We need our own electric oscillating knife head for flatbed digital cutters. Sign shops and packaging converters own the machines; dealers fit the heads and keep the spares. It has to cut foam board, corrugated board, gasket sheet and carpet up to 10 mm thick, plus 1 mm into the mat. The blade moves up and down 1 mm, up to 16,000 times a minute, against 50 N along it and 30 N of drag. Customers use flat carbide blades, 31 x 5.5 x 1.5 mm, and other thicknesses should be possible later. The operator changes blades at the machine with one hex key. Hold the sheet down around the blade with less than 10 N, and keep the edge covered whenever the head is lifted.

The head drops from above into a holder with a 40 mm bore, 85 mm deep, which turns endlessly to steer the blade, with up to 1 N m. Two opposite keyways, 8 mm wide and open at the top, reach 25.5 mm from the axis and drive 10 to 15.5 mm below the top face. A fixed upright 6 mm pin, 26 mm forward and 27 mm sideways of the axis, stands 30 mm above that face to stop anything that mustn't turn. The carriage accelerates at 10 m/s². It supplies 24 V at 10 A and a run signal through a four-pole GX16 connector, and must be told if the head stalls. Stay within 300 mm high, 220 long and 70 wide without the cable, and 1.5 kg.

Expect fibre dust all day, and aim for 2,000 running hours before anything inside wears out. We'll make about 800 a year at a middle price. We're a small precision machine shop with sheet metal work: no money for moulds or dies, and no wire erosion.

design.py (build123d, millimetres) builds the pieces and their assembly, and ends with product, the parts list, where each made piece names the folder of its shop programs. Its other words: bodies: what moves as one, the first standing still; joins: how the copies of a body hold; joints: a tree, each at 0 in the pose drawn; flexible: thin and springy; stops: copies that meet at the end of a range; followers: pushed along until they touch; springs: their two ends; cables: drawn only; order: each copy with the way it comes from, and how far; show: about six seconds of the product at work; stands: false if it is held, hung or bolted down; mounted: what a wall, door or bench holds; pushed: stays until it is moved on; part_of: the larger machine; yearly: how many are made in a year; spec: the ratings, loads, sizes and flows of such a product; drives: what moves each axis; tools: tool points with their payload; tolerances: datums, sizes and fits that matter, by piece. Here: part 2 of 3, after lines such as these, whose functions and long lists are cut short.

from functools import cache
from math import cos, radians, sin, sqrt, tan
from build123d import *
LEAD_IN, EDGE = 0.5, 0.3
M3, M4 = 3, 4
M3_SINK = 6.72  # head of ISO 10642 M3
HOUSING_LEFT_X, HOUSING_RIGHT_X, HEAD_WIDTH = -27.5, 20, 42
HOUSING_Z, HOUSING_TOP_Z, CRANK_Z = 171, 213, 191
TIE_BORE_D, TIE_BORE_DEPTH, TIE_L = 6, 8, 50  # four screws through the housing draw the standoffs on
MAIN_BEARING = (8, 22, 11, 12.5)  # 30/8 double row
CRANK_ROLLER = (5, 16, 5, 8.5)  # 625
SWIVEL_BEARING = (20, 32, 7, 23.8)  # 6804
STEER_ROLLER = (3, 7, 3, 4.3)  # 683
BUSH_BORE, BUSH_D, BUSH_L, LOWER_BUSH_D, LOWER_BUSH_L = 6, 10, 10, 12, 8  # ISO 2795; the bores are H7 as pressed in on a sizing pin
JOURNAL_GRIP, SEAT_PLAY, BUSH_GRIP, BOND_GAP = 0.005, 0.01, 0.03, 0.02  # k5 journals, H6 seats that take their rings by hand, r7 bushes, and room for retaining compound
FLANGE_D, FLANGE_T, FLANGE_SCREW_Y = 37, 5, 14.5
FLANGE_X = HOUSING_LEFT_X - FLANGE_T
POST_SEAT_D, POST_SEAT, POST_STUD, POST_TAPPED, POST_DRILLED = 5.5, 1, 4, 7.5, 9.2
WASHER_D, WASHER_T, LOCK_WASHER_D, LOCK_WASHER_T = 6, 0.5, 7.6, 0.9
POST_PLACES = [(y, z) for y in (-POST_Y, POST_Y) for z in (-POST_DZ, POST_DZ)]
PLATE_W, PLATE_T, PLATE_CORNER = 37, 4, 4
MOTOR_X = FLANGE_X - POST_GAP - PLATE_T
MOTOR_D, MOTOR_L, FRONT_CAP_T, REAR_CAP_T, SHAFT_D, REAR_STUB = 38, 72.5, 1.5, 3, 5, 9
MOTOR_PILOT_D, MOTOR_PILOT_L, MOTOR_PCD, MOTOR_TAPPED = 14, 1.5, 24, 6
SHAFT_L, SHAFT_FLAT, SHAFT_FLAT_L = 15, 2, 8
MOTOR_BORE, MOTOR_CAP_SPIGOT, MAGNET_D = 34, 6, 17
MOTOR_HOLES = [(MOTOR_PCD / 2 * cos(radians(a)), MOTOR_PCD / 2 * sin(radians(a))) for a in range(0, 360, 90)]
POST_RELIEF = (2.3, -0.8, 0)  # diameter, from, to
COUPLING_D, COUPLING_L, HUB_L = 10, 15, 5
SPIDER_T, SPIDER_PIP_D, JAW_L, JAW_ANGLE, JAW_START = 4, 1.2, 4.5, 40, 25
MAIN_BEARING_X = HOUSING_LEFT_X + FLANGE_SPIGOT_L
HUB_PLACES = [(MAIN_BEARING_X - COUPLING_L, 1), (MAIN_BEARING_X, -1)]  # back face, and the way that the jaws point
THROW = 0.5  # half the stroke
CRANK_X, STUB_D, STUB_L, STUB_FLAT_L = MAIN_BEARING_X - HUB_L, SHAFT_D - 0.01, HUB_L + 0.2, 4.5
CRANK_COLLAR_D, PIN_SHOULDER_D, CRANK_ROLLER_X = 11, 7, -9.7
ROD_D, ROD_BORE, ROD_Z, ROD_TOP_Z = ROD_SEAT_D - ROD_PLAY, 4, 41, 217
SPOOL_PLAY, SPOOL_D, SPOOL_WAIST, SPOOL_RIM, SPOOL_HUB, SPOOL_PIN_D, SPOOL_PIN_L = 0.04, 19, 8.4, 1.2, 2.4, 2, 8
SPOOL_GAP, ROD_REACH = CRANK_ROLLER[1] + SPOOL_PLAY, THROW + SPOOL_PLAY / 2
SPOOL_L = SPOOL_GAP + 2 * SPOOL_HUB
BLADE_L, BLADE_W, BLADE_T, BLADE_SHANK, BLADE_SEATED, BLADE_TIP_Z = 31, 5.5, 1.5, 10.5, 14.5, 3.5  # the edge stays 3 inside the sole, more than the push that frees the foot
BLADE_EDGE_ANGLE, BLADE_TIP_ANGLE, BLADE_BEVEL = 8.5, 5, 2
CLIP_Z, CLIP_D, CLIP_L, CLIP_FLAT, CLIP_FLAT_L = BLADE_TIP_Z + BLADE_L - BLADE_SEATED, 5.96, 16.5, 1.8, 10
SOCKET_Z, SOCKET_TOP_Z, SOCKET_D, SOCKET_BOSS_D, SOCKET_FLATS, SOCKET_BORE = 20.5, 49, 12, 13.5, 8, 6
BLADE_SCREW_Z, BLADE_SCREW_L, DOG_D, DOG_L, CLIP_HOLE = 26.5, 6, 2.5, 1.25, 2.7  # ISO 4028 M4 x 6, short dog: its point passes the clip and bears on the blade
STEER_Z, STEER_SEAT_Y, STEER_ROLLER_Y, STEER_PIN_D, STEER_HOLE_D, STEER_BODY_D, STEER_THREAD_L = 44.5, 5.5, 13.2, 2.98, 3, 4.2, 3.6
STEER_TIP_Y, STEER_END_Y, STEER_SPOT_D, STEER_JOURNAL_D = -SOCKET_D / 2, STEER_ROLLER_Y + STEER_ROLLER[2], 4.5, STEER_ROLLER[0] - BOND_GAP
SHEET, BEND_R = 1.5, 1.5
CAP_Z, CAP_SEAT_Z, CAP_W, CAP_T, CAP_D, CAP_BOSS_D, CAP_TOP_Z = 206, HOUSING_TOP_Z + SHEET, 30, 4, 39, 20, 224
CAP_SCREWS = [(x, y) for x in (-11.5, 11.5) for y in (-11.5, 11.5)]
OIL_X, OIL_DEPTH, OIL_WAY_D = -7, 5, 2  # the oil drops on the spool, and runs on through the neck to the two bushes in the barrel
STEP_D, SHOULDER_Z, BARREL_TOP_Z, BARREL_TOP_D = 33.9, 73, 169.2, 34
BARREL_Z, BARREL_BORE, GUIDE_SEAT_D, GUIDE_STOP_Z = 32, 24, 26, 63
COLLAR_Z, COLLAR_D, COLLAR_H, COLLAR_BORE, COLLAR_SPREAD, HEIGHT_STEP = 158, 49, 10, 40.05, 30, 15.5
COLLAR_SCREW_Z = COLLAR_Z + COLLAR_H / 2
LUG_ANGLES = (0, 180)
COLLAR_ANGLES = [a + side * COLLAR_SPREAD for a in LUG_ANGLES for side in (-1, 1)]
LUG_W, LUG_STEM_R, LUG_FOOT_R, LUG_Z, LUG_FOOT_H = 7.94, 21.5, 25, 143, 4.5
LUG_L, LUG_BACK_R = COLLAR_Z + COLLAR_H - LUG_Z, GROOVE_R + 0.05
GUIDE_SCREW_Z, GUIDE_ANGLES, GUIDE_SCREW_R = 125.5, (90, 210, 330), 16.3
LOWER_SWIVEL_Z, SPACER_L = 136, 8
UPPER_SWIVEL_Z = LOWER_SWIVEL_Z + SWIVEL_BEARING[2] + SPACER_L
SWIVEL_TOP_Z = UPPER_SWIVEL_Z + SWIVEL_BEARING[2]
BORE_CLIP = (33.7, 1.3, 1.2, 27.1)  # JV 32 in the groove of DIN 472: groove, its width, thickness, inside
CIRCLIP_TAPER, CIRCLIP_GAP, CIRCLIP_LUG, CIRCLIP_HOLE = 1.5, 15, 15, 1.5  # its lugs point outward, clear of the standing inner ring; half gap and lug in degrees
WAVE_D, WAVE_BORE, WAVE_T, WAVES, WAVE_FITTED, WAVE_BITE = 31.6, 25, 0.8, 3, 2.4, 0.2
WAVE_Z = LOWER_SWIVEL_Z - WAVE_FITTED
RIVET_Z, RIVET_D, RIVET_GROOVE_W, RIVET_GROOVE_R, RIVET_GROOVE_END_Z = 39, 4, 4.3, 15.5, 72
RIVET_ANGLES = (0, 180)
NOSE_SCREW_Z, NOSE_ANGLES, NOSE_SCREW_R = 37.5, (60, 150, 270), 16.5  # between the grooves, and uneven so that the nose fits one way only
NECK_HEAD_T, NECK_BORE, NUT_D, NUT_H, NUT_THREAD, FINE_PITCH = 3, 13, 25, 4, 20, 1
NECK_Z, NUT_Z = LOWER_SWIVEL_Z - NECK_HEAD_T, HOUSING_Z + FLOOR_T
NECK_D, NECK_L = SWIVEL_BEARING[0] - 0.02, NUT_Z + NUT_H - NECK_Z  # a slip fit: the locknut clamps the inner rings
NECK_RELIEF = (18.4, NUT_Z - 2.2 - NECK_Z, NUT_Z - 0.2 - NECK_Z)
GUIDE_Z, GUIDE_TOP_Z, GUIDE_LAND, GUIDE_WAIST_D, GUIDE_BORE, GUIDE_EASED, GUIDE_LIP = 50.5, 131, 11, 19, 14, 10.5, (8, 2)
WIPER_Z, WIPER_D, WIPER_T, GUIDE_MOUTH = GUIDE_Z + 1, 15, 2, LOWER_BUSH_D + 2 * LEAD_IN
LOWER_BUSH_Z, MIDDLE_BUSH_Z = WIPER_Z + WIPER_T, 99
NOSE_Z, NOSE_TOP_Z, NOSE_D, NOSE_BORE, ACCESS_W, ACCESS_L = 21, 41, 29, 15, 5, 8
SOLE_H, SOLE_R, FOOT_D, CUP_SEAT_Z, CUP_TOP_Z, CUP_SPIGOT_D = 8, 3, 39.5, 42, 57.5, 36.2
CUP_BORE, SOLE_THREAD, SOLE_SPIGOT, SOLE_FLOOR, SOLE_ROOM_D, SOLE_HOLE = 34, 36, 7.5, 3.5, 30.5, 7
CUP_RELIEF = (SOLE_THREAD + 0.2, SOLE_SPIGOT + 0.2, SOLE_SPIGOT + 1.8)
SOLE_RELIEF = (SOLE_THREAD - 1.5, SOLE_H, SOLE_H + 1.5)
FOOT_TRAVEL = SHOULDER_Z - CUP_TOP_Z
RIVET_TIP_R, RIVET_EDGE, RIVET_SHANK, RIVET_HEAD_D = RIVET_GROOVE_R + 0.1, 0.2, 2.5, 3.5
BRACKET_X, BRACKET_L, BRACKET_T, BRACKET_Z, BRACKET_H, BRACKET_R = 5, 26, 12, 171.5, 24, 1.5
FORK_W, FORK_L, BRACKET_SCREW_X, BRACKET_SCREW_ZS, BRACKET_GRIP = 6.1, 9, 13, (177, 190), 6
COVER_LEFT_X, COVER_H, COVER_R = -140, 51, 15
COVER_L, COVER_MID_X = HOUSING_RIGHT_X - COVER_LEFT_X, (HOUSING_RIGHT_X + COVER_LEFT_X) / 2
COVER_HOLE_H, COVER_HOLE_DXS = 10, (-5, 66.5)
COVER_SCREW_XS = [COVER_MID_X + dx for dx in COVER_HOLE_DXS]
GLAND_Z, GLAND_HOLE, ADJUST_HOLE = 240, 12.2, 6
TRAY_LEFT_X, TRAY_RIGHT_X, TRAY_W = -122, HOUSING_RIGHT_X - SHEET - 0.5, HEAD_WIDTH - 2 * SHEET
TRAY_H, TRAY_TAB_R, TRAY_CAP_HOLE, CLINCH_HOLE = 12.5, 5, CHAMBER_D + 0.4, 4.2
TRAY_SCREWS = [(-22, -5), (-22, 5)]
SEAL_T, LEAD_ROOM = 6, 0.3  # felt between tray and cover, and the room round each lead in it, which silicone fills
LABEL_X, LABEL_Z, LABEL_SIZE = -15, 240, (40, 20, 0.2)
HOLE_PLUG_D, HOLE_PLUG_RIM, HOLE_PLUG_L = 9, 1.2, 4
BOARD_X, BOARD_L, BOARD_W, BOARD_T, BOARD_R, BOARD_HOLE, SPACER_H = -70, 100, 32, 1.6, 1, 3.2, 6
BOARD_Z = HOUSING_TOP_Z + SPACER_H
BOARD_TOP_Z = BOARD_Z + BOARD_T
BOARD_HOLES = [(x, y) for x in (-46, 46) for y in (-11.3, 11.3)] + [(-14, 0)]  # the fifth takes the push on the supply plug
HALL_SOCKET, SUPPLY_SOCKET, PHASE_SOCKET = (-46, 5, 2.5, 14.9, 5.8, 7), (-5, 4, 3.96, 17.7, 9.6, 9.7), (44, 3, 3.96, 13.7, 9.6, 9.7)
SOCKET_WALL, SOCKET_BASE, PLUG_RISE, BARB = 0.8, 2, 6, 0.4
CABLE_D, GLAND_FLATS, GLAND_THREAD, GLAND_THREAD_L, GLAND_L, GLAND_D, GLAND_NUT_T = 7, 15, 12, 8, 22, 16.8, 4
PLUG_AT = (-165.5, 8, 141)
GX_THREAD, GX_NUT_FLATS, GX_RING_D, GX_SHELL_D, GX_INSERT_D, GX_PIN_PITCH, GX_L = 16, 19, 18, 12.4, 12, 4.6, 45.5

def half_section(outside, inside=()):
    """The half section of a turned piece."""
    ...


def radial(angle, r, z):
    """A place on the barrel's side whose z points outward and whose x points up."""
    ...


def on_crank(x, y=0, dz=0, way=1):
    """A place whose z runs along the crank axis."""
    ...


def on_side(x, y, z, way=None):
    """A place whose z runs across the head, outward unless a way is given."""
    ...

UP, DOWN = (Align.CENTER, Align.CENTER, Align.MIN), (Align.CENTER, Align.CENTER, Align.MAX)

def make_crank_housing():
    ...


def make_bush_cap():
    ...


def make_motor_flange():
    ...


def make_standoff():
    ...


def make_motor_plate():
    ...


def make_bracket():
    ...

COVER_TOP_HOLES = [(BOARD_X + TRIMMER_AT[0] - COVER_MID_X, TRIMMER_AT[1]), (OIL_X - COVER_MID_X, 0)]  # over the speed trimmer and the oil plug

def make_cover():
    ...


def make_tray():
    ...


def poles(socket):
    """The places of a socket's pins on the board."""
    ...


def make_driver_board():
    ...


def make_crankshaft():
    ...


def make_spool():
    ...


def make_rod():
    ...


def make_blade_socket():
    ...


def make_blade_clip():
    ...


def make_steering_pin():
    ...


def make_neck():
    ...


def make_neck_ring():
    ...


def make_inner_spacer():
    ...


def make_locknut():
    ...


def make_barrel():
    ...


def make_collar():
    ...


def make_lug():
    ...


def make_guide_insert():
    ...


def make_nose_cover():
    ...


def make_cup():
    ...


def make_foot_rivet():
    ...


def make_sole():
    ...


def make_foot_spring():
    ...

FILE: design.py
# ---------------------------------------------------------------- bought parts

@cache
def screw(kind, d, length):
    """ISO 4762 "cap", ISO 7380 "button", ISO 10642 "sunk" or ISO 4026 "set", with its hexagon socket."""
    key, tip = {"cap": {3: 2.5, 4: 3}, "button": {3: 2}, "sunk": {3: 2}, "set": {3: 1.5, 4: 2}}[kind][d], 0.12 * d
    across = {3: 5.5, 4: 7}[d]
    head = {"cap": [(d, 0), (across, 0), (across, 0.9 * d), (0.9 * across, d)], "button": [(d, 0), (5.7, 0), (5.7, 0.25), (5.2, 0.66), (4.2, 1.2), (2.6, 1.65)],
            "sunk": [(d, (d - M3_SINK) / 2), (M3_SINK, 0)], "set": [(d, 0)]}[kind]
    with BuildPart() as part:
        revolve(half_section([(d - 2 * tip, -length), (d, tip - length), *head]), Axis.Z)
        with BuildSketch(Plane.XY.offset(head[-1][1])):
            RegularPolygon(key / 2, 6, major_radius=False)
        extrude(amount=-0.4 * d, mode=Mode.SUBTRACT)
    return part.part


@cache
def tube(inner, outer, length, edge=0):
    """A washer, bush or bearing ring."""
    with BuildPart() as part:
        Cylinder(outer / 2, length, align=UP)
        Hole(inner / 2)
        if edge:
            chamfer(part.edges().filter_by(GeomType.CIRCLE), edge)
    return part.part


def inner_ring(bearing):
    return tube(bearing[0], bearing[3], bearing[2], 0.15)


def outer_ring(bearing):
    """The outer ring with its balls and shields."""
    return tube(bearing[3] + 0.06, bearing[1], bearing[2], 0.2)


def circlip(inner, outer, thickness):
    """An open ring with a round inner edge, which tapers to an outward lug for the pliers at each end."""
    gap, lugs = ([(0, 0), (outer, -outer * tan(radians(a))), (outer, outer * tan(radians(a)))] for a in (CIRCLIP_GAP, CIRCLIP_GAP + CIRCLIP_LUG))
    with BuildPart() as clip:
        with BuildSketch():
            Circle(outer / 2)
            Polygon(*lugs, align=None, mode=Mode.INTERSECT)
            with Locations((-CIRCLIP_TAPER / 2, 0)):
                Circle((outer - CIRCLIP_TAPER) / 2)
            Circle(inner / 2, mode=Mode.SUBTRACT)
            Polygon(*gap, align=None, mode=Mode.SUBTRACT)
            with PolarLocations((inner + outer) / 4, 2, -CIRCLIP_GAP - CIRCLIP_LUG / 2, 2 * CIRCLIP_GAP + CIRCLIP_LUG, endpoint=True):
                Circle(CIRCLIP_HOLE / 2, mode=Mode.SUBTRACT)
        extrude(amount=thickness)
    return clip.part


def blade_screw():
    with BuildPart() as part:
        add(screw("set", 4, BLADE_SCREW_L - DOG_L))
        with Locations((0, 0, -BLADE_SCREW_L)):
            Cylinder(DOG_D / 2, DOG_L, align=UP)
    return part.part


def spring_pin():
    with BuildPart() as pin:
        Cylinder(SPOOL_PIN_D / 2, SPOOL_PIN_L)
        Hole(SPOOL_PIN_D / 2 - 0.4)
    return pin.part


def clinch_nut():
    with BuildPart() as nut:
        revolve(half_section([(CLINCH_HOLE, -0.9), (CLINCH_HOLE, 0), (6.3, 0), (6.3, 1.5)], [(M3, -0.9), (M3, 1.5)]), Axis.Z)
    return nut.part


def wave_spring():
    width, swing, gap, steps = (WAVE_D - WAVE_BORE) / 2, (WAVE_FITTED - WAVE_T) / 2 + WAVE_BITE, 2, 12 * WAVES
    with BuildPart() as spring:
        for k in range(steps + 1):
            angle = gap + (360 - 2 * gap) * k / steps
            with BuildSketch(Plane.XZ.rotated((0, 0, angle))), Locations((WAVE_D / 2 - width / 2, WAVE_FITTED / 2 + swing * sin(radians(WAVES * angle)))):
                Rectangle(width, WAVE_T)
        loft()
    return spring.part


def jaws(count):
    """The section of the coupling's jaws, evenly round its axis."""
    with BuildSketch() as section:
        with PolarLocations(0, count, JAW_START):
            Polygon((0, 0), (COUPLING_D, 0), (COUPLING_D * cos(radians(JAW_ANGLE)), COUPLING_D * sin(radians(JAW_ANGLE))), align=None)
        Circle(COUPLING_D / 2, mode=Mode.INTERSECT)
        Circle(SHAFT_D / 2, mode=Mode.SUBTRACT)
    return section.sketch


def coupling_hub():
    with BuildPart() as hub:
        Cylinder(COUPLING_D / 2, HUB_L, align=UP)
        Hole(SHAFT_D / 2)
        chamfer(hub.edges().group_by(Axis.Z)[0], EDGE)
        with Locations(radial(0, COUPLING_D / 2, HUB_L / 2)):
            Hole(M3 / 2, COUPLING_D / 2 - 1)
        extrude(Plane.XY.offset(HUB_L) * jaws(2), JAW_L)
    return hub.part


def coupling_spider():
    """Four arms between the jaws, with pips that keep the hubs apart."""
    with BuildPart() as spider:
        with BuildSketch():
            Circle(COUPLING_D / 2 - 0.1)
            add(jaws(4), mode=Mode.SUBTRACT)
        extrude(amount=SPIDER_T / 2, both=True)
        with PolarLocations((COUPLING_D + SHAFT_D) / 4, 4):
            Cylinder(SPIDER_PIP_D / 2, COUPLING_L - 2 * HUB_L)
    return spider.part


def blade():
    """A flat carbide blade, tip at z = 0, bevelled on both faces."""
    edge_l = BLADE_L - BLADE_SHANK
    tip_w = BLADE_W - edge_l * tan(radians(BLADE_EDGE_ANGLE))
    with BuildPart() as part:
        with BuildSketch(Plane.XZ):
            Polygon((-BLADE_W / 2, tip_w * tan(radians(BLADE_TIP_ANGLE))), (tip_w - BLADE_W / 2, 0), (BLADE_W / 2, edge_l), (BLADE_W / 2, BLADE_L), (-BLADE_W / 2, BLADE_L), align=None)
        extrude(amount=BLADE_T / 2, both=True)
        along = (sin(radians(BLADE_EDGE_ANGLE)), 0, cos(radians(BLADE_EDGE_ANGLE)))
        with BuildSketch(Plane((tip_w - BLADE_W / 2, 0, 0), x_dir=(0, 1, 0), z_dir=along).offset(-1)):
            for way in (-1, 1):
                Polygon(*[(way * 0.02, -0.01), (way * BLADE_T, -0.01), (way * BLADE_T, 2 * BLADE_BEVEL)][::way], align=None)
        extrude(amount=edge_l + 1, mode=Mode.SUBTRACT)
    return part.part


def motor_stator():
    with BuildPart() as stator:
        with Locations((0, 0, -FRONT_CAP_T)):
            Cylinder(MOTOR_D / 2, MOTOR_L - FRONT_CAP_T - REAR_CAP_T, align=DOWN)
        Hole(MAGNET_D / 2 + 0.5)
        with Locations((0, 0, -FRONT_CAP_T), Pos(0, 0, REAR_CAP_T - MOTOR_L) * Rot(180, 0, 0)):
            Hole(MOTOR_BORE / 2, MOTOR_CAP_SPIGOT)
    return stator.part


def motor_front_cap():
    back = -FRONT_CAP_T - MOTOR_CAP_SPIGOT
    with BuildPart() as cap:
        revolve(half_section([(MOTOR_BORE, back), (MOTOR_BORE, -FRONT_CAP_T), (MOTOR_D, -FRONT_CAP_T), (MOTOR_D, -EDGE), (MOTOR_D - 2 * EDGE, 0),
                              (MOTOR_PILOT_D - 0.02, 0), (MOTOR_PILOT_D - 0.02, MOTOR_PILOT_L)]), Axis.Z)
        Hole(SHAFT_D / 2 + 0.02)
        with Locations(*MOTOR_HOLES):
            Hole(M3 / 2, MOTOR_TAPPED)
    return cap.part


LEAD_D, HALL_LEAD_D = 2, 3
LEAD_EXITS = [(-9, 11, LEAD_D), (-5.5, 13.5, LEAD_D), (-1.5, 15, LEAD_D), (5, 13.5, HALL_LEAD_D)]  # y and height on the rear cap: U, V, W, Hall
LEAD_XS = [MOTOR_X - MOTOR_L - 10 + k % 3 for k in range(len(LEAD_EXITS))]  # where they rise behind the tray


def motor_rear_cap():
    front = REAR_CAP_T - MOTOR_L
    with BuildPart() as cap:
        revolve(half_section([(MOTOR_D - 2 * LEAD_IN, -MOTOR_L), (MOTOR_D, LEAD_IN - MOTOR_L), (MOTOR_D, front), (MOTOR_BORE, front), (MOTOR_BORE, front + MOTOR_CAP_SPIGOT)]), Axis.Z)
        Hole(SHAFT_D / 2 + 0.02)
    return cap.part


def motor_rotor():
    rear, magnet = -MOTOR_L - REAR_STUB, (REAR_CAP_T + MOTOR_CAP_SPIGOT + 0.05 - MOTOR_L, -FRONT_CAP_T - MOTOR_CAP_SPIGOT - 0.05)
    with BuildPart() as rotor:
        revolve(half_section([(SHAFT_D - 1, rear), (SHAFT_D, rear + LEAD_IN), (SHAFT_D, magnet[0]), (MAGNET_D, magnet[0]), (MAGNET_D, magnet[1]), (SHAFT_D, magnet[1]),
                              (SHAFT_D, SHAFT_L - EDGE), (SHAFT_D - 2 * EDGE, SHAFT_L)]), Axis.Z)
        with Locations((SHAFT_FLAT, 0, SHAFT_L)):
            Box(SHAFT_D, SHAFT_D, SHAFT_FLAT_L, align=(Align.MIN, Align.CENTER, Align.MAX), mode=Mode.SUBTRACT)
    return rotor.part


def lead_seal():
    """Felt that fills the gap between tray and cover, with a hole for each motor lead."""
    with BuildPart() as seal:
        with Locations(((COVER_LEFT_X + SHEET + TRAY_LEFT_X) / 2, 0)):
            Box(TRAY_LEFT_X - COVER_LEFT_X - SHEET, TRAY_W, SEAL_T, align=UP)
        for x, (y, _, d) in zip(LEAD_XS, LEAD_EXITS):
            with Locations((x, y, SEAL_T)):
                Hole(d / 2 + LEAD_ROOM, SEAL_T)
    return seal.part


def warning_label():
    with BuildPart() as label:
        Box(*LABEL_SIZE, align=UP)
    return label.part


def hole_plug():
    """A soft plug whose rim lies on the cover."""
    with BuildPart() as part:
        revolve(half_section([(ADJUST_HOLE - 1, -HOLE_PLUG_L), (ADJUST_HOLE, 0.5 - HOLE_PLUG_L), (ADJUST_HOLE, 0), (HOLE_PLUG_D, 0), (HOLE_PLUG_D, HOLE_PLUG_RIM)]), Axis.Z)
    return part.part


def lead_socket(socket):
    """A shrouded header with a window for the plug's latch and a key rib."""
    _, _, _, length, width, height = socket
    with BuildPart() as header:
        Box(width, length, height, align=UP)
        with Locations((0, 0, SOCKET_BASE)):
            Box(width - 2 * SOCKET_WALL, length - 2 * SOCKET_WALL, height, align=UP, mode=Mode.SUBTRACT)
        with Locations((width / 2, 0, height - 3)):
            Box(3 * SOCKET_WALL, 4, 2, align=UP, mode=Mode.SUBTRACT)
        with Locations((SOCKET_WALL - width / 2, length / 4, 0)):
            Box(1, 1, height, align=UP)
    return header.part


def lead_plug(socket):
    _, _, _, length, width, height = socket
    side = width / 2 - SOCKET_WALL
    with BuildPart() as plug:
        with Locations((0, 0, SOCKET_BASE)):
            Box(2 * side, length - 2 * SOCKET_WALL, height - SOCKET_BASE + PLUG_RISE, align=UP)
        with Locations((-side, length / 4, 0)):
            Box(1.2, 1.2, height + PLUG_RISE, align=UP, mode=Mode.SUBTRACT)
        with BuildSketch(Plane.XZ):
            Polygon((side, height - 2.8), (side + BARB, height - 1.3), (side + BARB, height - 1.05), (side, height - 1.05), align=None)
        extrude(amount=1.8, both=True)
    return plug.part


def gland():
    with BuildPart() as body:
        revolve(half_section([(GLAND_THREAD, -GLAND_THREAD_L), (GLAND_THREAD, 0), (GLAND_FLATS - 1, 0), (GLAND_FLATS - 1, 4), (GLAND_D - 1, 4), (GLAND_D - 1, GLAND_L)]), Axis.Z)
        fillet(body.edges().sort_by(Axis.Z)[-1], 4)
        with BuildSketch():
            RegularPolygon(GLAND_FLATS / 2, 6, major_radius=False)
        extrude(amount=3)
        with BuildSketch(Plane.XY.offset(4)):
            RegularPolygon(GLAND_FLATS / 2 + 0.5, 6, major_radius=False)
        extrude(amount=3)
        with BuildSketch(Plane.XY.offset(7)):
            with PolarLocations(GLAND_D / 2 - 0.5, 24):
                Rectangle(1, 1.2)
        extrude(amount=9)
        Hole(CABLE_D / 2)
    return body.part


def hex_nut(flats, thread, thickness):
    with BuildPart() as nut:
        with BuildSketch():
            RegularPolygon(flats / 2, 6, major_radius=False)
        extrude(amount=thickness)
        revolve(half_section([(flats, 0), (1.3 * flats, 0.087 * flats), (1.3 * flats, thickness - 0.087 * flats), (flats, thickness)], [(thread, 0), (thread, thickness)]), Axis.Z, mode=Mode.INTERSECT)
    return nut.part


def panel_socket():
    with BuildPart() as socket:
        revolve(half_section([(GX_THREAD - 2, 0.5), (GX_THREAD - 1, 1), (GX_THREAD - 1, 3), (GX_THREAD, 3.5), (GX_THREAD, 8.6), (GX_NUT_FLATS, 8.6), (GX_NUT_FLATS, 10), (GX_THREAD, 10), (GX_THREAD, 16)]), Axis.Z)
        Hole(GX_INSERT_D / 2)
    return socket.part


GX_PINS = [(x * GX_PIN_PITCH / 2, y * GX_PIN_PITCH / 2) for x in (-1, 1) for y in (-1, 1)]


def socket_insert():
    with BuildPart() as insert:
        Cylinder(GX_INSERT_D / 2, 7, align=UP)
        with Locations(*GX_PINS):
            Hole(1)
    return insert.part


def socket_contact():
    with BuildPart() as contact:
        with Locations((0, 0, -4.5)):
            Cylinder(1, 11.5, align=UP)
            Hole(0.6, 3)
            Box(2, 1, 2, align=(Align.CENTER, Align.MIN, Align.MIN), mode=Mode.SUBTRACT)
    return contact.part


def plug():
    """The cable's half, with its knurled coupling ring and its saddle clamp."""
    with BuildPart() as body:
        revolve(half_section([(GX_RING_D - 1, 12), (GX_RING_D, 12.5), (GX_RING_D, 17.6), (GX_SHELL_D + 1, 19.5), (GX_SHELL_D, 19.5), (GX_SHELL_D, 29.2), (GX_SHELL_D - 0.6, 29.5),
                              (GX_SHELL_D, 29.8), (GX_SHELL_D, 36.5), (CABLE_D + 2.5, 38.5), (CABLE_D + 2.5, 41), (CABLE_D + 1.4, 41), (CABLE_D + 1.4, GX_L)]), Axis.Z)
        with Locations((0, 0, 14.8)), PolarLocations(GX_RING_D / 2, 30):
            Box(0.8, 0.6, 4.6, rotation=(35, 0, 0), mode=Mode.SUBTRACT)
        with Locations(Pos(0, 0, 12) * Rot(180, 0, 0)):
            Hole(GX_THREAD / 2, 4)
        with Locations((0, 0, 7)):
            Cylinder(GX_INSERT_D / 2 - 0.1, 9, align=UP)
        with Locations((0, 0, GX_L - 2.5)):
            Box(CABLE_D + 7, 2.4, 4)
            with GridLocations(CABLE_D + 3.4, 0, 2, 1):
                with Locations((0, 1)):
                    Cylinder(1, 6, rotation=(90, 0, 0))
                with Locations((0, 3.6)):
                    Cylinder(1.9, 1.6, rotation=(90, 0, 0))
        with Locations((0, 0, GX_L)):
            Hole(CABLE_D / 2, 8)
    return body.part


MOTOR = "brushless motor 38 x 72, 24 V 100 W 16000 rpm, 0.06 N m, 3 Hall sensors"
PLUG_PLACE = Plane(PLUG_AT, x_dir=(0, 1, 0), z_dir=(1, 0, 0)).location
SOCKETS = {"Hall": HALL_SOCKET, "Supply": SUPPLY_SOCKET, "Phase": PHASE_SOCKET}


def on_board(socket):
    return Pos(BOARD_X + socket[0], 0, BOARD_TOP_Z)


if __name__ == "__main__":
    standoff, lug, rivet, nut, contact, hub = make_standoff(), make_lug(), make_foot_rivet(), clinch_nut(), socket_contact(), coupling_hub()
    label, stopper = warning_label(), hole_plug()
    cover_screws = [(x, way * HEAD_WIDTH / 2, HOUSING_TOP_Z + COVER_HOLE_H) for way in (-1, 1) for x in COVER_SCREW_XS]
    gland_place = Plane((COVER_LEFT_X, 0, GLAND_Z), x_dir=(0, 1, 0), z_dir=(-1, 0, 0)).location
    assembly = Compound(children=[
        Pos(0, 0, HOUSING_Z) * make_crank_housing(),  # Crank housing-1
        Pos(0, 0, CAP_Z) * make_bush_cap(),  # Bush cap-1
        Pos(0, 0, CAP_Z) * tube(BUSH_BORE, BUSH_D + BUSH_GRIP, BUSH_L, EDGE),  # Upper bush-1
        Pos(OIL_X, 0, CAP_TOP_Z) * screw("set", 3, 3),  # Oil plug-1
        *[Pos(x, y, CAP_SEAT_Z + CAP_T) * screw("cap", 3, 10) for x, y in CAP_SCREWS],  # Cap screw
        on_crank(FLANGE_X) * make_motor_flange(),  # Motor flange-1
        *[on_crank(FLANGE_X, y, way=-1) * tube(4.1, LOCK_WASHER_D, LOCK_WASHER_T) for y in (-FLANGE_SCREW_Y, FLANGE_SCREW_Y)],  # Lock washer
        *[on_crank(FLANGE_X - LOCK_WASHER_T, y, way=-1) * screw("cap", 4, 12) for y in (-FLANGE_SCREW_Y, FLANGE_SCREW_Y)],  # Flange screw
        *[on_crank(MOTOR_X + PLATE_T + WASHER_T, y, dz) * standoff for y, dz in POST_PLACES],  # Standoff
        *[on_crank(MOTOR_X + PLATE_T, y, dz) * tube(3.2, WASHER_D, WASHER_T) for y, dz in POST_PLACES],  # Standoff washer
        *[on_crank(HOUSING_RIGHT_X - TIE_BORE_DEPTH, y, dz) * screw("cap", 3, TIE_L) for y, dz in POST_PLACES],  # Tie screw
        on_crank(MOTOR_X) * make_motor_plate(),  # Motor plate-1
        *[on_crank(MOTOR_X + PLATE_T, y, dz) * screw("sunk", 3, 8) for y, dz in MOTOR_HOLES],  # Motor screw
        on_crank(MOTOR_X) * motor_stator(),  # Motor stator-1
        on_crank(MOTOR_X) * motor_front_cap(),  # Motor front cap-1
        on_crank(MOTOR_X) * motor_rear_cap(),  # Motor rear cap-1
        on_crank(MOTOR_X) * motor_rotor(),  # Motor rotor-1
        *[on_crank(x, way=way) * hub for x, way in HUB_PLACES],  # Coupling
        *[on_side(x + way * HUB_L / 2, SHAFT_FLAT + 3, CRANK_Z) * screw("set", 3, 3) for x, way in HUB_PLACES],  # Coupling screw
        on_crank(MAIN_BEARING_X - COUPLING_L / 2) * coupling_spider(),  # Coupling spider-1
        on_crank(CRANK_X) * make_crankshaft(),  # Crankshaft-1
        on_crank(MAIN_BEARING_X) * inner_ring(MAIN_BEARING),  # Main bearing inner-1
        on_crank(MAIN_BEARING_X) * outer_ring(MAIN_BEARING),  # Main bearing outer-1
        on_crank(CRANK_ROLLER_X, THROW) * inner_ring(CRANK_ROLLER),  # Crank roller inner-1
        on_crank(CRANK_ROLLER_X, THROW) * outer_ring(CRANK_ROLLER),  # Crank roller outer-1
        Pos(0, 0, ROD_Z) * make_rod(),  # Rod-1
        Pos(0, 0, CRANK_Z - SPOOL_L / 2) * make_spool(),  # Spool-1
        radial(90, 0, CRANK_Z) * spring_pin(),  # Spool pin-1
        Pos(0, 0, SOCKET_Z) * make_blade_socket(),  # Blade socket-1
        radial(90, STEER_TIP_Y, STEER_Z) * make_steering_pin(),  # Steering pin-1
        radial(90, STEER_ROLLER_Y, STEER_Z) * inner_ring(STEER_ROLLER),  # Steering roller inner-1
        radial(90, STEER_ROLLER_Y, STEER_Z) * outer_ring(STEER_ROLLER),  # Steering roller outer-1
        Pos(0, 0, CLIP_Z) * make_blade_clip(),  # Blade clip-1
        Pos(0, 0, BLADE_TIP_Z) * blade(),  # Blade-1
        radial(270, BLADE_T / 2 + BLADE_SCREW_L, BLADE_SCREW_Z) * blade_screw(),  # Blade screw-1
        Pos(0, 0, NECK_Z) * make_neck(),  # Neck-1
        Pos(0, 0, SWIVEL_TOP_Z) * make_neck_ring(),  # Neck ring-1
        Pos(0, 0, NUT_Z) * make_locknut(),  # Locknut-1
        *[Pos(0, 0, z) * inner_ring(SWIVEL_BEARING) for z in (LOWER_SWIVEL_Z, UPPER_SWIVEL_Z)],  # Swivel bearing inner
        *[Pos(0, 0, z) * outer_ring(SWIVEL_BEARING) for z in (LOWER_SWIVEL_Z, UPPER_SWIVEL_Z)],  # Swivel bearing outer
        Pos(0, 0, UPPER_SWIVEL_Z - SPACER_L) * make_inner_spacer(),  # Inner spacer-1
        Pos(0, 0, WAVE_Z) * wave_spring(),  # Swivel spring-1
        Pos(0, 0, SWIVEL_TOP_Z) * circlip(BORE_CLIP[3], BORE_CLIP[0], BORE_CLIP[2]),  # Swivel circlip-1
        Pos(0, 0, BARREL_Z) * make_barrel(),  # Barrel-1
        Pos(0, 0, COLLAR_Z) * make_collar(),  # Collar-1
        *[radial(a, LUG_BACK_R, LUG_Z) * lug for a in LUG_ANGLES],  # Lug
        *[radial(a, COLLAR_D / 2, COLLAR_SCREW_Z) * screw("cap", 3, 6) for a in LUG_ANGLES],  # Lug screw
        *[radial(a, COLLAR_D / 2, COLLAR_SCREW_Z) * screw("cap", 3, 8) for a in COLLAR_ANGLES],  # Collar screw
        Pos(0, 0, GUIDE_Z) * make_guide_insert(),  # Guide insert-1
        Pos(0, 0, MIDDLE_BUSH_Z) * tube(BUSH_BORE, BUSH_D + BUSH_GRIP, BUSH_L, EDGE),  # Middle bush-1
        Pos(0, 0, LOWER_BUSH_Z) * tube(BUSH_BORE, LOWER_BUSH_D + BUSH_GRIP, LOWER_BUSH_L, EDGE),  # Lower bush-1
        Pos(0, 0, WIPER_Z) * tube(ROD_D, WIPER_D, WIPER_T),  # Wiper-1
        *[radial(a, GUIDE_SCREW_R, GUIDE_SCREW_Z) * screw("cap", 3, 8) for a in GUIDE_ANGLES],  # Guide screw
        Pos(0, 0, NOSE_Z) * make_nose_cover(),  # Nose cover-1
        *[radial(a, NOSE_SCREW_R, NOSE_SCREW_Z) * screw("sunk", 3, 8) for a in NOSE_ANGLES],  # Nose screw
        Pos(0, 0, CUP_SEAT_Z) * make_foot_spring(),  # Foot spring-1
        Pos(0, 0, SOLE_H) * make_cup(),  # Cup-1
        *[radial(a, RIVET_TIP_R, RIVET_Z) * rivet for a in RIVET_ANGLES],  # Foot rivet
        Pos(0, 0, 0) * make_sole(),  # Sole-1

        Pos(BRACKET_X, HEAD_WIDTH / 2, BRACKET_Z) * make_bracket(),  # Bracket-1
        *[on_side(BRACKET_SCREW_X, HEAD_WIDTH / 2 + BRACKET_GRIP, z) * screw("cap", 4, 12) for z in BRACKET_SCREW_ZS],  # Bracket screw
        Pos(0, 0, HOUSING_TOP_Z) * make_tray(),  # Tray-1
        Pos(0, 0, HOUSING_TOP_Z) * lead_seal(),  # Lead seal-1
        *[Pos(x, y, CAP_SEAT_Z) * screw("button", 3, 6) for x, y in TRAY_SCREWS],  # Tray screw
        *[on_side(x, y, z) * Pos(0, 0, -2 * SHEET) * Rot(180, 0, 0) * nut for x, y, z in cover_screws],  # Clinch nut
        *[Pos(BOARD_X + x, y, HOUSING_TOP_Z) * tube(M3, CLINCH_HOLE, SPACER_H) for x, y in BOARD_HOLES],  # Board spacer
        Pos(BOARD_X, 0, BOARD_Z) * make_driver_board(),  # Driver board-1
        *[Pos(BOARD_X + x, y, BOARD_TOP_Z) * screw("button", 3, 6) for x, y in BOARD_HOLES],  # Board screw
        on_board(HALL_SOCKET) * lead_socket(HALL_SOCKET),  # Hall socket-1
        on_board(HALL_SOCKET) * lead_plug(HALL_SOCKET),  # Hall plug-1
        on_board(SUPPLY_SOCKET) * lead_socket(SUPPLY_SOCKET),  # Supply socket-1
        on_board(SUPPLY_SOCKET) * lead_plug(SUPPLY_SOCKET),  # Supply plug-1
        on_board(PHASE_SOCKET) * lead_socket(PHASE_SOCKET),  # Phase socket-1
        on_board(PHASE_SOCKET) * lead_plug(PHASE_SOCKET),  # Phase plug-1
        Pos(COVER_MID_X, 0, HOUSING_TOP_Z) * make_cover(),  # Cover-1
        *[on_side(LABEL_X, way * HEAD_WIDTH / 2, LABEL_Z) * label for way in (-1, 1)],  # Warning label
        *[Pos(COVER_MID_X + x, y, HOUSING_TOP_Z + COVER_H) * stopper for x, y in COVER_TOP_HOLES],  # Hole plug
        *[on_side(*place) * screw("cap", 3, 5) for place in cover_screws],  # Cover screw
        gland_place * gland(),  # Gland-1
        gland_place * Pos(0, 0, -SHEET - GLAND_NUT_T) * hex_nut(GLAND_FLATS, GLAND_THREAD, GLAND_NUT_T),  # Gland nut-1
        PLUG_PLACE * Rot(0, 0, 20) * plug(),  # Cable plug-1
        PLUG_PLACE * panel_socket(),  # Panel socket-1
        PLUG_PLACE * socket_insert(),  # Socket insert-1
        *[PLUG_PLACE * Pos(x, y) * contact for x, y in GX_PINS],  # Socket contact
        PLUG_PLACE * Pos(0, 0, 4) * Rot(0, 0, 30) * hex_nut(GX_NUT_FLATS, GX_THREAD, 3.5),  # Socket nut-1
        PLUG_PLACE * Pos(0, 0, 7.5) * tube(GX_THREAD + 0.1, GX_NUT_FLATS, 1.1),  # Socket washer-1
    ])


def copies(name, count):
    return [f"{name}-{k + 1}" for k in range(count)]


def made(name, material, finish, **more):
    return {name: {"folder": name.lower().replace(" ", "_"), "material": material, "finish": finish, **more}}


def thread(male, d, pitch, start, end, x=0, y=0):
    return {"male": male, "d": d, "pitch": pitch, "from": [x, y, start], "to": [x, y, end]}


def put(names, way=None, travel=None, **more):
    return {"put": [names] if isinstance(names, str) else names, **({"from": list(way), "travel": travel} if way else {}), **more}


def put_radial(name, angles, travel):
    """Each copy comes from outside at its angle, or with a negative travel from inside."""
    return [put(copy, Vector(cos(radians(a)), sin(radians(a))) * (travel / abs(travel)), abs(travel)) for copy, a in zip(copies(name, len(angles)), angles)]


def cable(d, colour, points, start, end):
    """A lead through points on the head, with the way that it leaves and the way that it arrives."""
    points = [Vector(p) for p in points]
    ways = [Vector(start), *[(b - a).normalized() + (c - b).normalized() for a, b, c in zip(points, points[1:], points[2:])], Vector(end)]
    return {"d": d, "finish": colour, "through": [["head", list(p), list(w.normalized())] for p, w in zip(points, ways)]}


def pole(socket, k):
    """Where a lead enters its plug."""
    return Vector(poles(socket)[k]) + (BOARD_X, 0, BOARD_TOP_Z + socket[5] + PLUG_RISE)


def from_motor(k):
    """A motor lead's way out of the rear cap and up through the lead seal."""
    y, dz, _ = LEAD_EXITS[k]
    rear, start, x = MOTOR_X - MOTOR_L, CRANK_Z + dz, LEAD_XS[k]
    bend = (rear + 0.71 * (x - rear), y, start + 0.29 * (HOUSING_TOP_Z - start))
    return [(rear, y, start), bend, (x, y, HOUSING_TOP_Z), (x, y, HOUSING_TOP_Z + SEAL_T), (x + 1, y, 226)]


ALU, PLUS_X, MINUS_X, PLUS_Y, MINUS_Y, PLUS_Z, MINUS_Z = "aluminium 6061-T6", (1, 0, 0), (-1, 0, 0), (0, 1, 0), (0, -1, 0), (0, 0, 1), (0, 0, -1)
BLACK, GX16 = "blackened steel", "GX16 4-pole panel socket, 10 A"
GLAND_END = (COVER_LEFT_X + GLAND_THREAD_L, 0, GLAND_Z)
CABLE_WAY = [(-173.5, 1, 233.5), (-184, 2, 217), (-195, 3, 187), (-200, 4, 150), (-195, 5, 117), (-181, 6, 89), (-155.5, 7, 63), (-125, 8, 46.5), (-96, 8, 40.5),
             (-67, 8, 46), (-43, 8, 64), (-33, 8, 92), (-41, 8, 117), (-62, 8, 135.5), (-91, 8, 142.5)]

product = {
    "name": "Electric oscillating tangential knife tool",
    "yearly": 800,
    "part_of": "flatbed digital cutter",
    "stands": False,
    # The host carries the tool by the barrel and its lugs, in a holder that turns; the bracket only keeps the head from turning
    "mounted": ["Bracket-1", "Panel socket-1"],
    "pieces": {
        **made("Crank housing", ALU, "aluminium"),
        **made("Bush cap", ALU, "aluminium"),
        **made("Motor flange", ALU, "#77736a anodised aluminium"),
        **made("Standoff", "free-cutting steel 11SMnPb30", BLACK, threads=[thread(True, M3, 0.5, -POST_STUD, POST_RELIEF[1])]),
        **made("Motor plate", "aluminium 7075-T6", "aluminium", threads=[thread(False, M3, 0.5, 0, PLATE_T, x, y) for x, y in POST_PLACES]),
        **made("Bracket", ALU, "aluminium"),
        **made("Cover", "aluminium 5052-H32", "aluminium"),
        **made("Tray", "aluminium 5052-H32", "aluminium"),
        **made("Driver board", "FR4", "green"),
        **made("Crankshaft", "alloy steel 42CrMo4", "steel"),
        **made("Spool", "bearing steel 100Cr6", "steel"),
        **made("Rod", "bearing steel 100Cr6", "steel"),
        **made("Blade socket", "alloy steel 42CrMo4", BLACK, threads=[{"male": False, "d": M3, "pitch": 0.5, "from": [0, -SOCKET_D / 2, STEER_Z - SOCKET_Z], "to": [0, -ROD_D / 2, STEER_Z - SOCKET_Z]}]),
        **made("Blade clip", "alloy steel 42CrMo4", BLACK),
        **made("Steering pin", "alloy steel 42CrMo4", BLACK, threads=[thread(True, M3, 0.5, 0, STEER_THREAD_L)]),
        **made("Neck", "steel C45", BLACK, threads=[thread(True, NUT_THREAD, FINE_PITCH, NECK_RELIEF[2], NECK_L)]),
        **made("Neck ring", "stainless steel 303", "stainless steel"),
        **made("Inner spacer", "free-cutting steel 11SMnPb30", BLACK),
        **made("Locknut", "free-cutting steel 11SMnPb30", BLACK, threads=[thread(False, NUT_THREAD, FINE_PITCH, 0, NUT_H)]),
        **made("Barrel", ALU, "#a3a193 anodised aluminium"),
        **made("Collar", ALU, "aluminium"),
        **made("Lug", "stainless steel 303", "stainless steel"),
        **made("Guide insert", ALU, "aluminium"),
        **made("Nose cover", ALU, "aluminium"),
        **made("Cup", ALU, "aluminium", threads=[thread(False, SOLE_THREAD, FINE_PITCH, 0, CUP_RELIEF[1])]),
        **made("Foot rivet", "stainless steel 304", "stainless steel", set=True),
        **made("Sole", "acetal (POM)", "black plastic", threads=[thread(True, SOLE_THREAD, FINE_PITCH, SOLE_RELIEF[2], SOLE_H + SOLE_SPIGOT)]),
        **made("Foot spring", "spring steel", "#5a5750 steel"),
        "Motor stator": {"bought": MOTOR, "finish": "black paint", "material": "steel", "grams": 245},
        "Motor front cap": {"bought": MOTOR, "finish": "aluminium", "material": "aluminium", "grams": 20, "threads": [thread(False, M3, 0.5, 0, -MOTOR_TAPPED, x, y) for x, y in MOTOR_HOLES]},
        "Motor rear cap": {"bought": MOTOR, "finish": "aluminium", "material": "aluminium", "grams": 20},
        "Motor rotor": {"bought": MOTOR, "finish": "steel", "material": "steel", "grams": 65},
        "Main bearing inner": {"bought": "double-row ball bearing 30/8-2Z, 8 x 22 x 11", "finish": "steel", "material": "steel", "grams": 6},
        "Main bearing outer": {"bought": "double-row ball bearing 30/8-2Z, 8 x 22 x 11", "finish": "steel", "material": "steel", "grams": 14},
        **{f"{name} {side}": {"bought": f"BEARING {number}"} for name, number in (("Crank roller", 625), ("Steering roller", 683), ("Swivel bearing", 6804)) for side in ("inner", "outer")},
        **{name: {"bought": "oil-filled sintered bronze bush ISO 2795 6 x 10 x 10", "finish": "bronze", "material": "sintered bronze", "grams": 3.3} for name in ("Upper bush", "Middle bush")},
        "Lower bush": {"bought": "oil-filled sintered bronze bush ISO 2795 6 x 12 x 8", "finish": "bronze", "material": "sintered bronze", "grams": 4.5},
        "Wiper": {"bought": "oiled felt washer 6 x 15 x 2", "finish": "grey felt", "material": "felt", "grams": 0.1},
        "Lead seal": {"bought": "felt block 16.5 x 39 x 6, punched for four leads", "finish": "grey felt", "material": "felt", "grams": 1.2},
        "Warning label": {"bought": "self-adhesive polyester label 40 x 20: sharp blade, keep fingers off the sole", "finish": "yellow plastic", "material": "PET", "grams": 0.2},
        "Hole plug": {"bought": "soft pull-out plug for a 6 mm hole in 1.5 mm sheet", "finish": "black rubber", "material": "TPU", "grams": 0.2},
        "Coupling": {"bought": "hub of a backlash-free jaw coupling size 5, 10 x 15, bore 5, 38000 rpm", "finish": "aluminium", "material": "aluminium", "grams": 0.9,
                     "threads": [{"male": False, "d": M3, "pitch": 0.5, "from": [COUPLING_D / 2, 0, HUB_L / 2], "to": [SHAFT_D / 2, 0, HUB_L / 2]}]},
        "Coupling spider": {"bought": "polyurethane spider for a jaw coupling size 5, 92 Shore A, 0.5 N m", "finish": "black plastic", "material": "TPU", "grams": 0.2},
        "Swivel spring": {"bought": "nested wave spring for a 32 mm bearing, 2 turns of 0.4, free height 4.2, 180 N at 2.4", "finish": "steel", "material": "spring steel", "grams": 1.9, "flexible": True},
        "Swivel circlip": {"bought": "inverted-lug circlip JV 32 x 1.2 for a DIN 472 groove", "finish": BLACK, "material": "spring steel", "grams": 2.2, "flexible": True},
        "Spool pin": {"bought": "spring pin ISO 8752 2 x 8", "finish": BLACK, "material": "spring steel", "grams": 0.13},
        "Blade": {"bought": "tungsten carbide oscillating blade 31 x 5.5 x 1.5", "finish": "dark steel", "material": "tungsten carbide", "grams": 2.6},
        **{name: {"bought": size, "finish": BLACK} for name, size in {
            "Cap screw": "ISO4762 M3x10", "Flange screw": "ISO4762 M4x12", "Bracket screw": "ISO4762 M4x12", "Tie screw": "ISO4762 M3x50", "Collar screw": "ISO4762 M3x8",
            "Guide screw": "ISO4762 M3x8", "Lug screw": "ISO4762 M3x6", "Cover screw": "ISO4762 M3x5", "Motor screw": "ISO10642 M3x8", "Nose screw": "ISO10642 M3x8",
            "Tray screw": "ISO7380 M3x6", "Board screw": "ISO7380 M3x6", "Oil plug": "ISO4026 M3x3", "Coupling screw": "ISO4026 M3x3"}.items()},
        "Blade screw": {"bought": "dog-point set screw ISO 4028 M4x6 with a nylon patch", "finish": BLACK, "material": "steel", "grams": 0.4, "threads": [thread(True, M4, 0.7, 0, DOG_L - BLADE_SCREW_L)]},
        "Lock washer": {"bought": "spring lock washer DIN 127 M4", "finish": "stainless steel", "material": "stainless steel", "grams": 0.2},
        "Standoff washer": {"bought": "small washer ISO 7092 M3", "finish": "stainless steel", "material": "stainless steel", "grams": 0.1},
        "Clinch nut": {"bought": "CLINCH M3"},
        "Board spacer": {"bought": "STANDOFF M3x6"},
        "Hall socket": {"bought": "JST B5B-XH-A header, 3 A", "finish": "white plastic", "material": "PA6", "grams": 0.7},
        "Hall plug": {"bought": "JST XHP-5 plug, 3 A", "finish": "white plastic", "material": "PA6", "grams": 0.6},
        "Supply socket": {"bought": "JST B4P-VH-FB-B header, 10 A", "finish": "white plastic", "material": "PA6", "grams": 1.8},
        "Supply plug": {"bought": "JST VHR-4N plug, 10 A", "finish": "white plastic", "material": "PA6", "grams": 1.6},
        "Phase socket": {"bought": "JST B3P-VH-FB-B header, 10 A", "finish": "white plastic", "material": "PA6", "grams": 1.4},
        "Phase plug": {"bought": "JST VHR-3N plug, 10 A", "finish": "white plastic", "material": "PA6", "grams": 1.3},
        "Gland": {"bought": "nylon cable gland M12 x 1.5 for 4 to 7 mm cable", "finish": "#deddd3 plastic", "material": "PA6", "grams": 4, "threads": [thread(True, GLAND_THREAD, 1.5, 0, -GLAND_THREAD_L)]},
        "Gland nut": {"bought": "nylon locknut M12 x 1.5", "finish": "#deddd3 plastic", "material": "PA6", "grams": 1, "threads": [thread(False, GLAND_THREAD, 1.5, 0, GLAND_NUT_T)]},
        "Cable plug": {"bought": "GX16 4-pole cable plug with cable clamp, 10 A", "finish": "nickel", "material": "zinc", "grams": 15, "threads": [thread(False, GX_THREAD, 1, 12, 16)]},
        "Panel socket": {"bought": GX16, "finish": "nickel", "material": "zinc", "grams": 6, "threads": [thread(True, GX_THREAD, 1, 3.5, 8.6), thread(True, GX_THREAD, 1, 10, 16)]},
        "Socket insert": {"bought": GX16, "finish": "black plastic", "material": "bakelite", "grams": 1},
        "Socket contact": {"bought": GX16, "finish": "nickel", "material": "brass", "grams": 0.3},
        "Socket nut": {"bought": "thin nut M16 x 1", "finish": "nickel", "material": "brass", "grams": 2.5, "threads": [thread(False, GX_THREAD, 1, 0, 3.5)]},
        "Socket washer": {"bought": "lock washer 16 x 19", "finish": "nickel", "material": "steel", "grams": 0.7},
    },
    "bodies": {
        "head": ["Crank housing-1"],
        "crank": ["Motor rotor-1", *copies("Coupling", 2), *copies("Coupling screw", 2), "Coupling spider-1", "Crankshaft-1", "Main bearing inner-1", "Crank roller inner-1"],
        "crank roller": ["Crank roller outer-1"],
        "barrel": ["Barrel-1", *copies("Swivel bearing outer", 2), "Swivel spring-1", "Swivel circlip-1", "Collar-1", *copies("Lug", 2), *copies("Lug screw", 2), *copies("Collar screw", 4),
                   "Guide insert-1", "Middle bush-1", "Lower bush-1", "Wiper-1", *copies("Guide screw", 3), "Nose cover-1", *copies("Nose screw", 3), "Foot spring-1"],
        "rod": ["Rod-1", "Spool-1", "Spool pin-1", "Blade socket-1", "Steering pin-1", "Steering roller inner-1", "Blade clip-1", "Blade-1", "Blade screw-1"],
        "steering roller": ["Steering roller outer-1"],
        "foot": ["Cup-1", *copies("Foot rivet", 2), "Sole-1"],
    },
    # The tool shakes: locknut, standoffs, steering pin and all screws but the blade screw, oil plug and collar screws are set with medium threadlocker, which has no join here
    "joins": [
        # Bushes and the crank's inner rings are pressed; "glue" is retaining compound, put on at the bench. Crank, rod and guide come out again by their screws.
        ["Upper bush-1", "Bush cap-1", "press"], ["Middle bush-1", "Guide insert-1", "press"], ["Lower bush-1", "Guide insert-1", "press"],
        ["Main bearing inner-1", "Crankshaft-1", "press"], ["Crank roller inner-1", "Crankshaft-1", "press"],
        ["Spool-1", "Rod-1", "glue"], ["Spool pin-1", "Spool-1", "press"], ["Blade socket-1", "Rod-1", "clamp"], ["Steering roller inner-1", "Steering pin-1", "glue"],
        *[[copy, "Cup-1", "stake"] for copy in copies("Foot rivet", 2)],
        # The socket is bought whole: its maker moulds the contacts into the insert and fixes that in the shell
        ["Socket insert-1", "Panel socket-1", "press"], *[[copy, "Socket insert-1", "press"] for copy in copies("Socket contact", 4)],
        *[[copy, "Tray-1", "press"] for copy in copies("Clinch nut", 4) + copies("Board spacer", len(BOARD_HOLES))],
        # The lead seal is held by contact adhesive and the labels by their own; silicone round the leads and in the cover's corners has no join here
        ["Lead seal-1", "Tray-1", "glue"], *[[copy, "Cover-1", "glue"] for copy in copies("Warning label", 2)], *[[copy, "Cover-1", "press"] for copy in copies("Hole plug", 2)],
        *[[f"{name} socket-1", "Driver board-1", "solder"] for name in SOCKETS], *[[f"{name} plug-1", f"{name} socket-1", "snap"] for name in SOCKETS],
    ],
    "joints": [
        {"name": "crank", "type": "hinge", "on": "head", "moves": "crank", "at": [MAIN_BEARING_X + MAIN_BEARING[2] / 2, 0, CRANK_Z], "axis": PLUS_X},
        {"name": "crank roller", "type": "hinge", "on": "crank", "moves": "crank roller", "at": [CRANK_ROLLER_X + CRANK_ROLLER[2] / 2, THROW, CRANK_Z], "axis": PLUS_X},
        {"name": "steer", "type": "hinge", "on": "head", "moves": "barrel", "at": [0, 0, UPPER_SWIVEL_Z - SPACER_L / 2], "axis": PLUS_Z},
        {"name": "stroke", "type": "slide", "on": "barrel", "moves": "rod", "at": [0, 0, LOWER_BUSH_Z + LOWER_BUSH_L / 2], "axis": PLUS_Z, "range": [-ROD_REACH, ROD_REACH]},
        {"name": "steering roller", "type": "hinge", "on": "rod", "moves": "steering roller", "at": [0, STEER_ROLLER_Y + STEER_ROLLER[2] / 2, STEER_Z], "axis": PLUS_Y},
        {"name": "foot", "type": "slide", "on": "barrel", "moves": "foot", "at": [0, 0, RIVET_Z], "axis": PLUS_Z, "range": [0, FOOT_TRAVEL]},
    ],
    "followers": [{"joint": "stroke", "between": ["Spool-1", "Crank roller outer-1"], "pushed": True}],
    "stops": [{"joint": "foot", "at": 0, "between": ["Foot rivet-1", "Barrel-1"]}, {"joint": "foot", "at": FOOT_TRAVEL, "between": ["Cup-1", "Barrel-1"]}],
    "springs": [{"copy": "Foot spring-1", "from": ["barrel", [0, 0, SHOULDER_Z]], "to": ["foot", [0, 0, CUP_SEAT_Z]]}],
    # The host's holder turns the barrel and lifts the tool, so the crank is the only axis with a drive of its own.
    # At 16,000 rpm the 50 g rod shakes with 70 N; with 50 N of cutting that is 0.06 N m at the peak of each stroke, and 13 W at the blade.
    # With the knock across the spool's play the 625 roller (C = 1730 N, C0 = 670 N) sees 200 N at most and 90 N in the cubic mean: 7,000 hours as rated, half of that for a bare outer ring.
    "drives": [{"joint": "crank", "by": ["Motor stator-1", "Motor rotor-1"], "rated": 0.06, "peak": 0.12, "speed": 16000 * 6, "brake": False}],
    "tools": [{"on": "Blade-1", "at": [0, 0, BLADE_TIP_Z], "payload_kg": 0.006}],
    # 24 V, 5 A running and 10 A peak: from the host through the GX16 plug and the yellow and black cores to J1, a 10 A fuse and the three-phase bridge.
    #   The host's stop button cuts this rail; the tool has no switch, brake or fan.
    # 12 V, 40 mA: from the regulator U2 to the commutation chip U1, its gate drive and the trip U4. 5 V, 20 mA: from U3 to the speed trimmer and the Hall sensors.
    # Motor: bridge Q1 to Q6, J2, black, blue and yellow phase leads; the 10 milliohm shunt limits them to 10 A. Hall sensors: five-core lead to J3 and U1.
    # Run signal: 24 V from the host on the red core to J1 and U1's enable input.
    # Trip: more than 6 A for 0.1 s, or a stall for 0.4 s, shuts the bridge off until the host has dropped the run signal.
    # Ready signal: Q7 draws the white core, a 24 V input of the host, to common, and lets it go on a trip.
    "cables": [
        cable(CABLE_D, "black rubber", [GLAND_END, (COVER_LEFT_X - GLAND_L / 2, 0, GLAND_Z), (COVER_LEFT_X - GLAND_L, 0, GLAND_Z - 0.1), *CABLE_WAY, *[(PLUG_PLACE * Pos(0, 0, GX_L - inside)).position for inside in (0, 8)]], MINUS_X, MINUS_X),
        cable(LEAD_D, "yellow plastic", [Vector(GLAND_END) + (0, -1.3, -1.3), (-118, -3, 242), (-100, -5, 245), (-80, 3, 255), (-56, 12, 257), (-42, 5, 257), (-48, -7, 257), (-66, -8, 254),
                                         (-74, -6.3, 245), pole(SUPPLY_SOCKET, 0)], PLUS_X, MINUS_Z),
        cable(LEAD_D, "black plastic", [Vector(GLAND_END) + (0, 1.3, -1.3), (-122, 4, 239), (-111, 4.5, 240), (-98, 10, 242), (-80, 14, 240), (-56, 13, 235), (-40, 3, 234), (-43, -11, 235), (-56, -11, 242), (-68, -4, 246),
                                        pole(SUPPLY_SOCKET, 1)], PLUS_X, MINUS_Z),
        cable(LEAD_D, "red plastic", [Vector(GLAND_END) + (0, -1.3, 1.3), (-123, -2, 246), (-112, -6, 249), (-101, -8, 240), (-88, -11, 232), (-72, -16, 235), (-60, -16, 243), (-46, -16, 249), (-28, -14, 255), (-8, -9, 256),
                                      (8, -8, 249), (12, 2, 239), (4, 11, 233), (-11, 13, 233), (-30, 13, 243), (-55, 8, 251), (-69, 3, 247), pole(SUPPLY_SOCKET, 2)], PLUS_X, MINUS_Z),
        cable(LEAD_D, "white plastic", [Vector(GLAND_END) + (0, 1.3, 1.3), (-122, 4.5, 243), (-108, 4, 246), (-92, 7, 248), (-80, 7, 246), pole(SUPPLY_SOCKET, 3)], PLUS_X, MINUS_Z),
        cable(LEAD_D, "black plastic", [*from_motor(0), (-124, -13, 243), (-100, -15, 250), (-60, -12, 248), (-36, -5, 247), pole(PHASE_SOCKET, 0)], MINUS_X, MINUS_Z),
        cable(LEAD_D, "blue plastic", [*from_motor(1), (-122, -11, 238), (-100, -12, 245), (-60, -8, 251), (-36, -1, 249), pole(PHASE_SOCKET, 1)], MINUS_X, MINUS_Z),
        cable(LEAD_D, "yellow plastic", [*from_motor(2), (-120, -8, 240), (-100, -9, 253), (-60, -3, 254), (-36, 3, 251), pole(PHASE_SOCKET, 2)], MINUS_X, MINUS_Z),
        cable(HALL_LEAD_D, "dark green plastic", [*from_motor(3), (-133, 13, 238), (-131, 14, 249), (-125, 10, 254), (-116, 2, 249), pole(HALL_SOCKET, 2)], MINUS_X, MINUS_Z),
    ],
    "order": [
        {"group": "swivel", "steps": [put("Neck-1"), put(["Swivel bearing inner-1", "Swivel bearing outer-1"], PLUS_Z, 50), put("Inner spacer-1", PLUS_Z, 45),
                                      put(["Swivel bearing inner-2", "Swivel bearing outer-2"], PLUS_Z, 35)]},
        {"group": "guide", "steps": [put("Guide insert-1"), put("Middle bush-1", MINUS_Z, 62), put("Lower bush-1", MINUS_Z, 15), put("Wiper-1", MINUS_Z, 6)]},
        {"group": "collar", "steps": [put("Collar-1"), put(copies("Lug", 2), MINUS_Z, 15), *put_radial("Lug screw", LUG_ANGLES, 10)]},
        {"group": "rod", "steps": [put("Rod-1"), put("Spool-1", PLUS_Z, 40), put("Spool pin-1", PLUS_Y, 12)]},
        {"group": "steering pin", "steps": [put("Steering pin-1"), put(["Steering roller inner-1", "Steering roller outer-1"], PLUS_Y, 6)]},
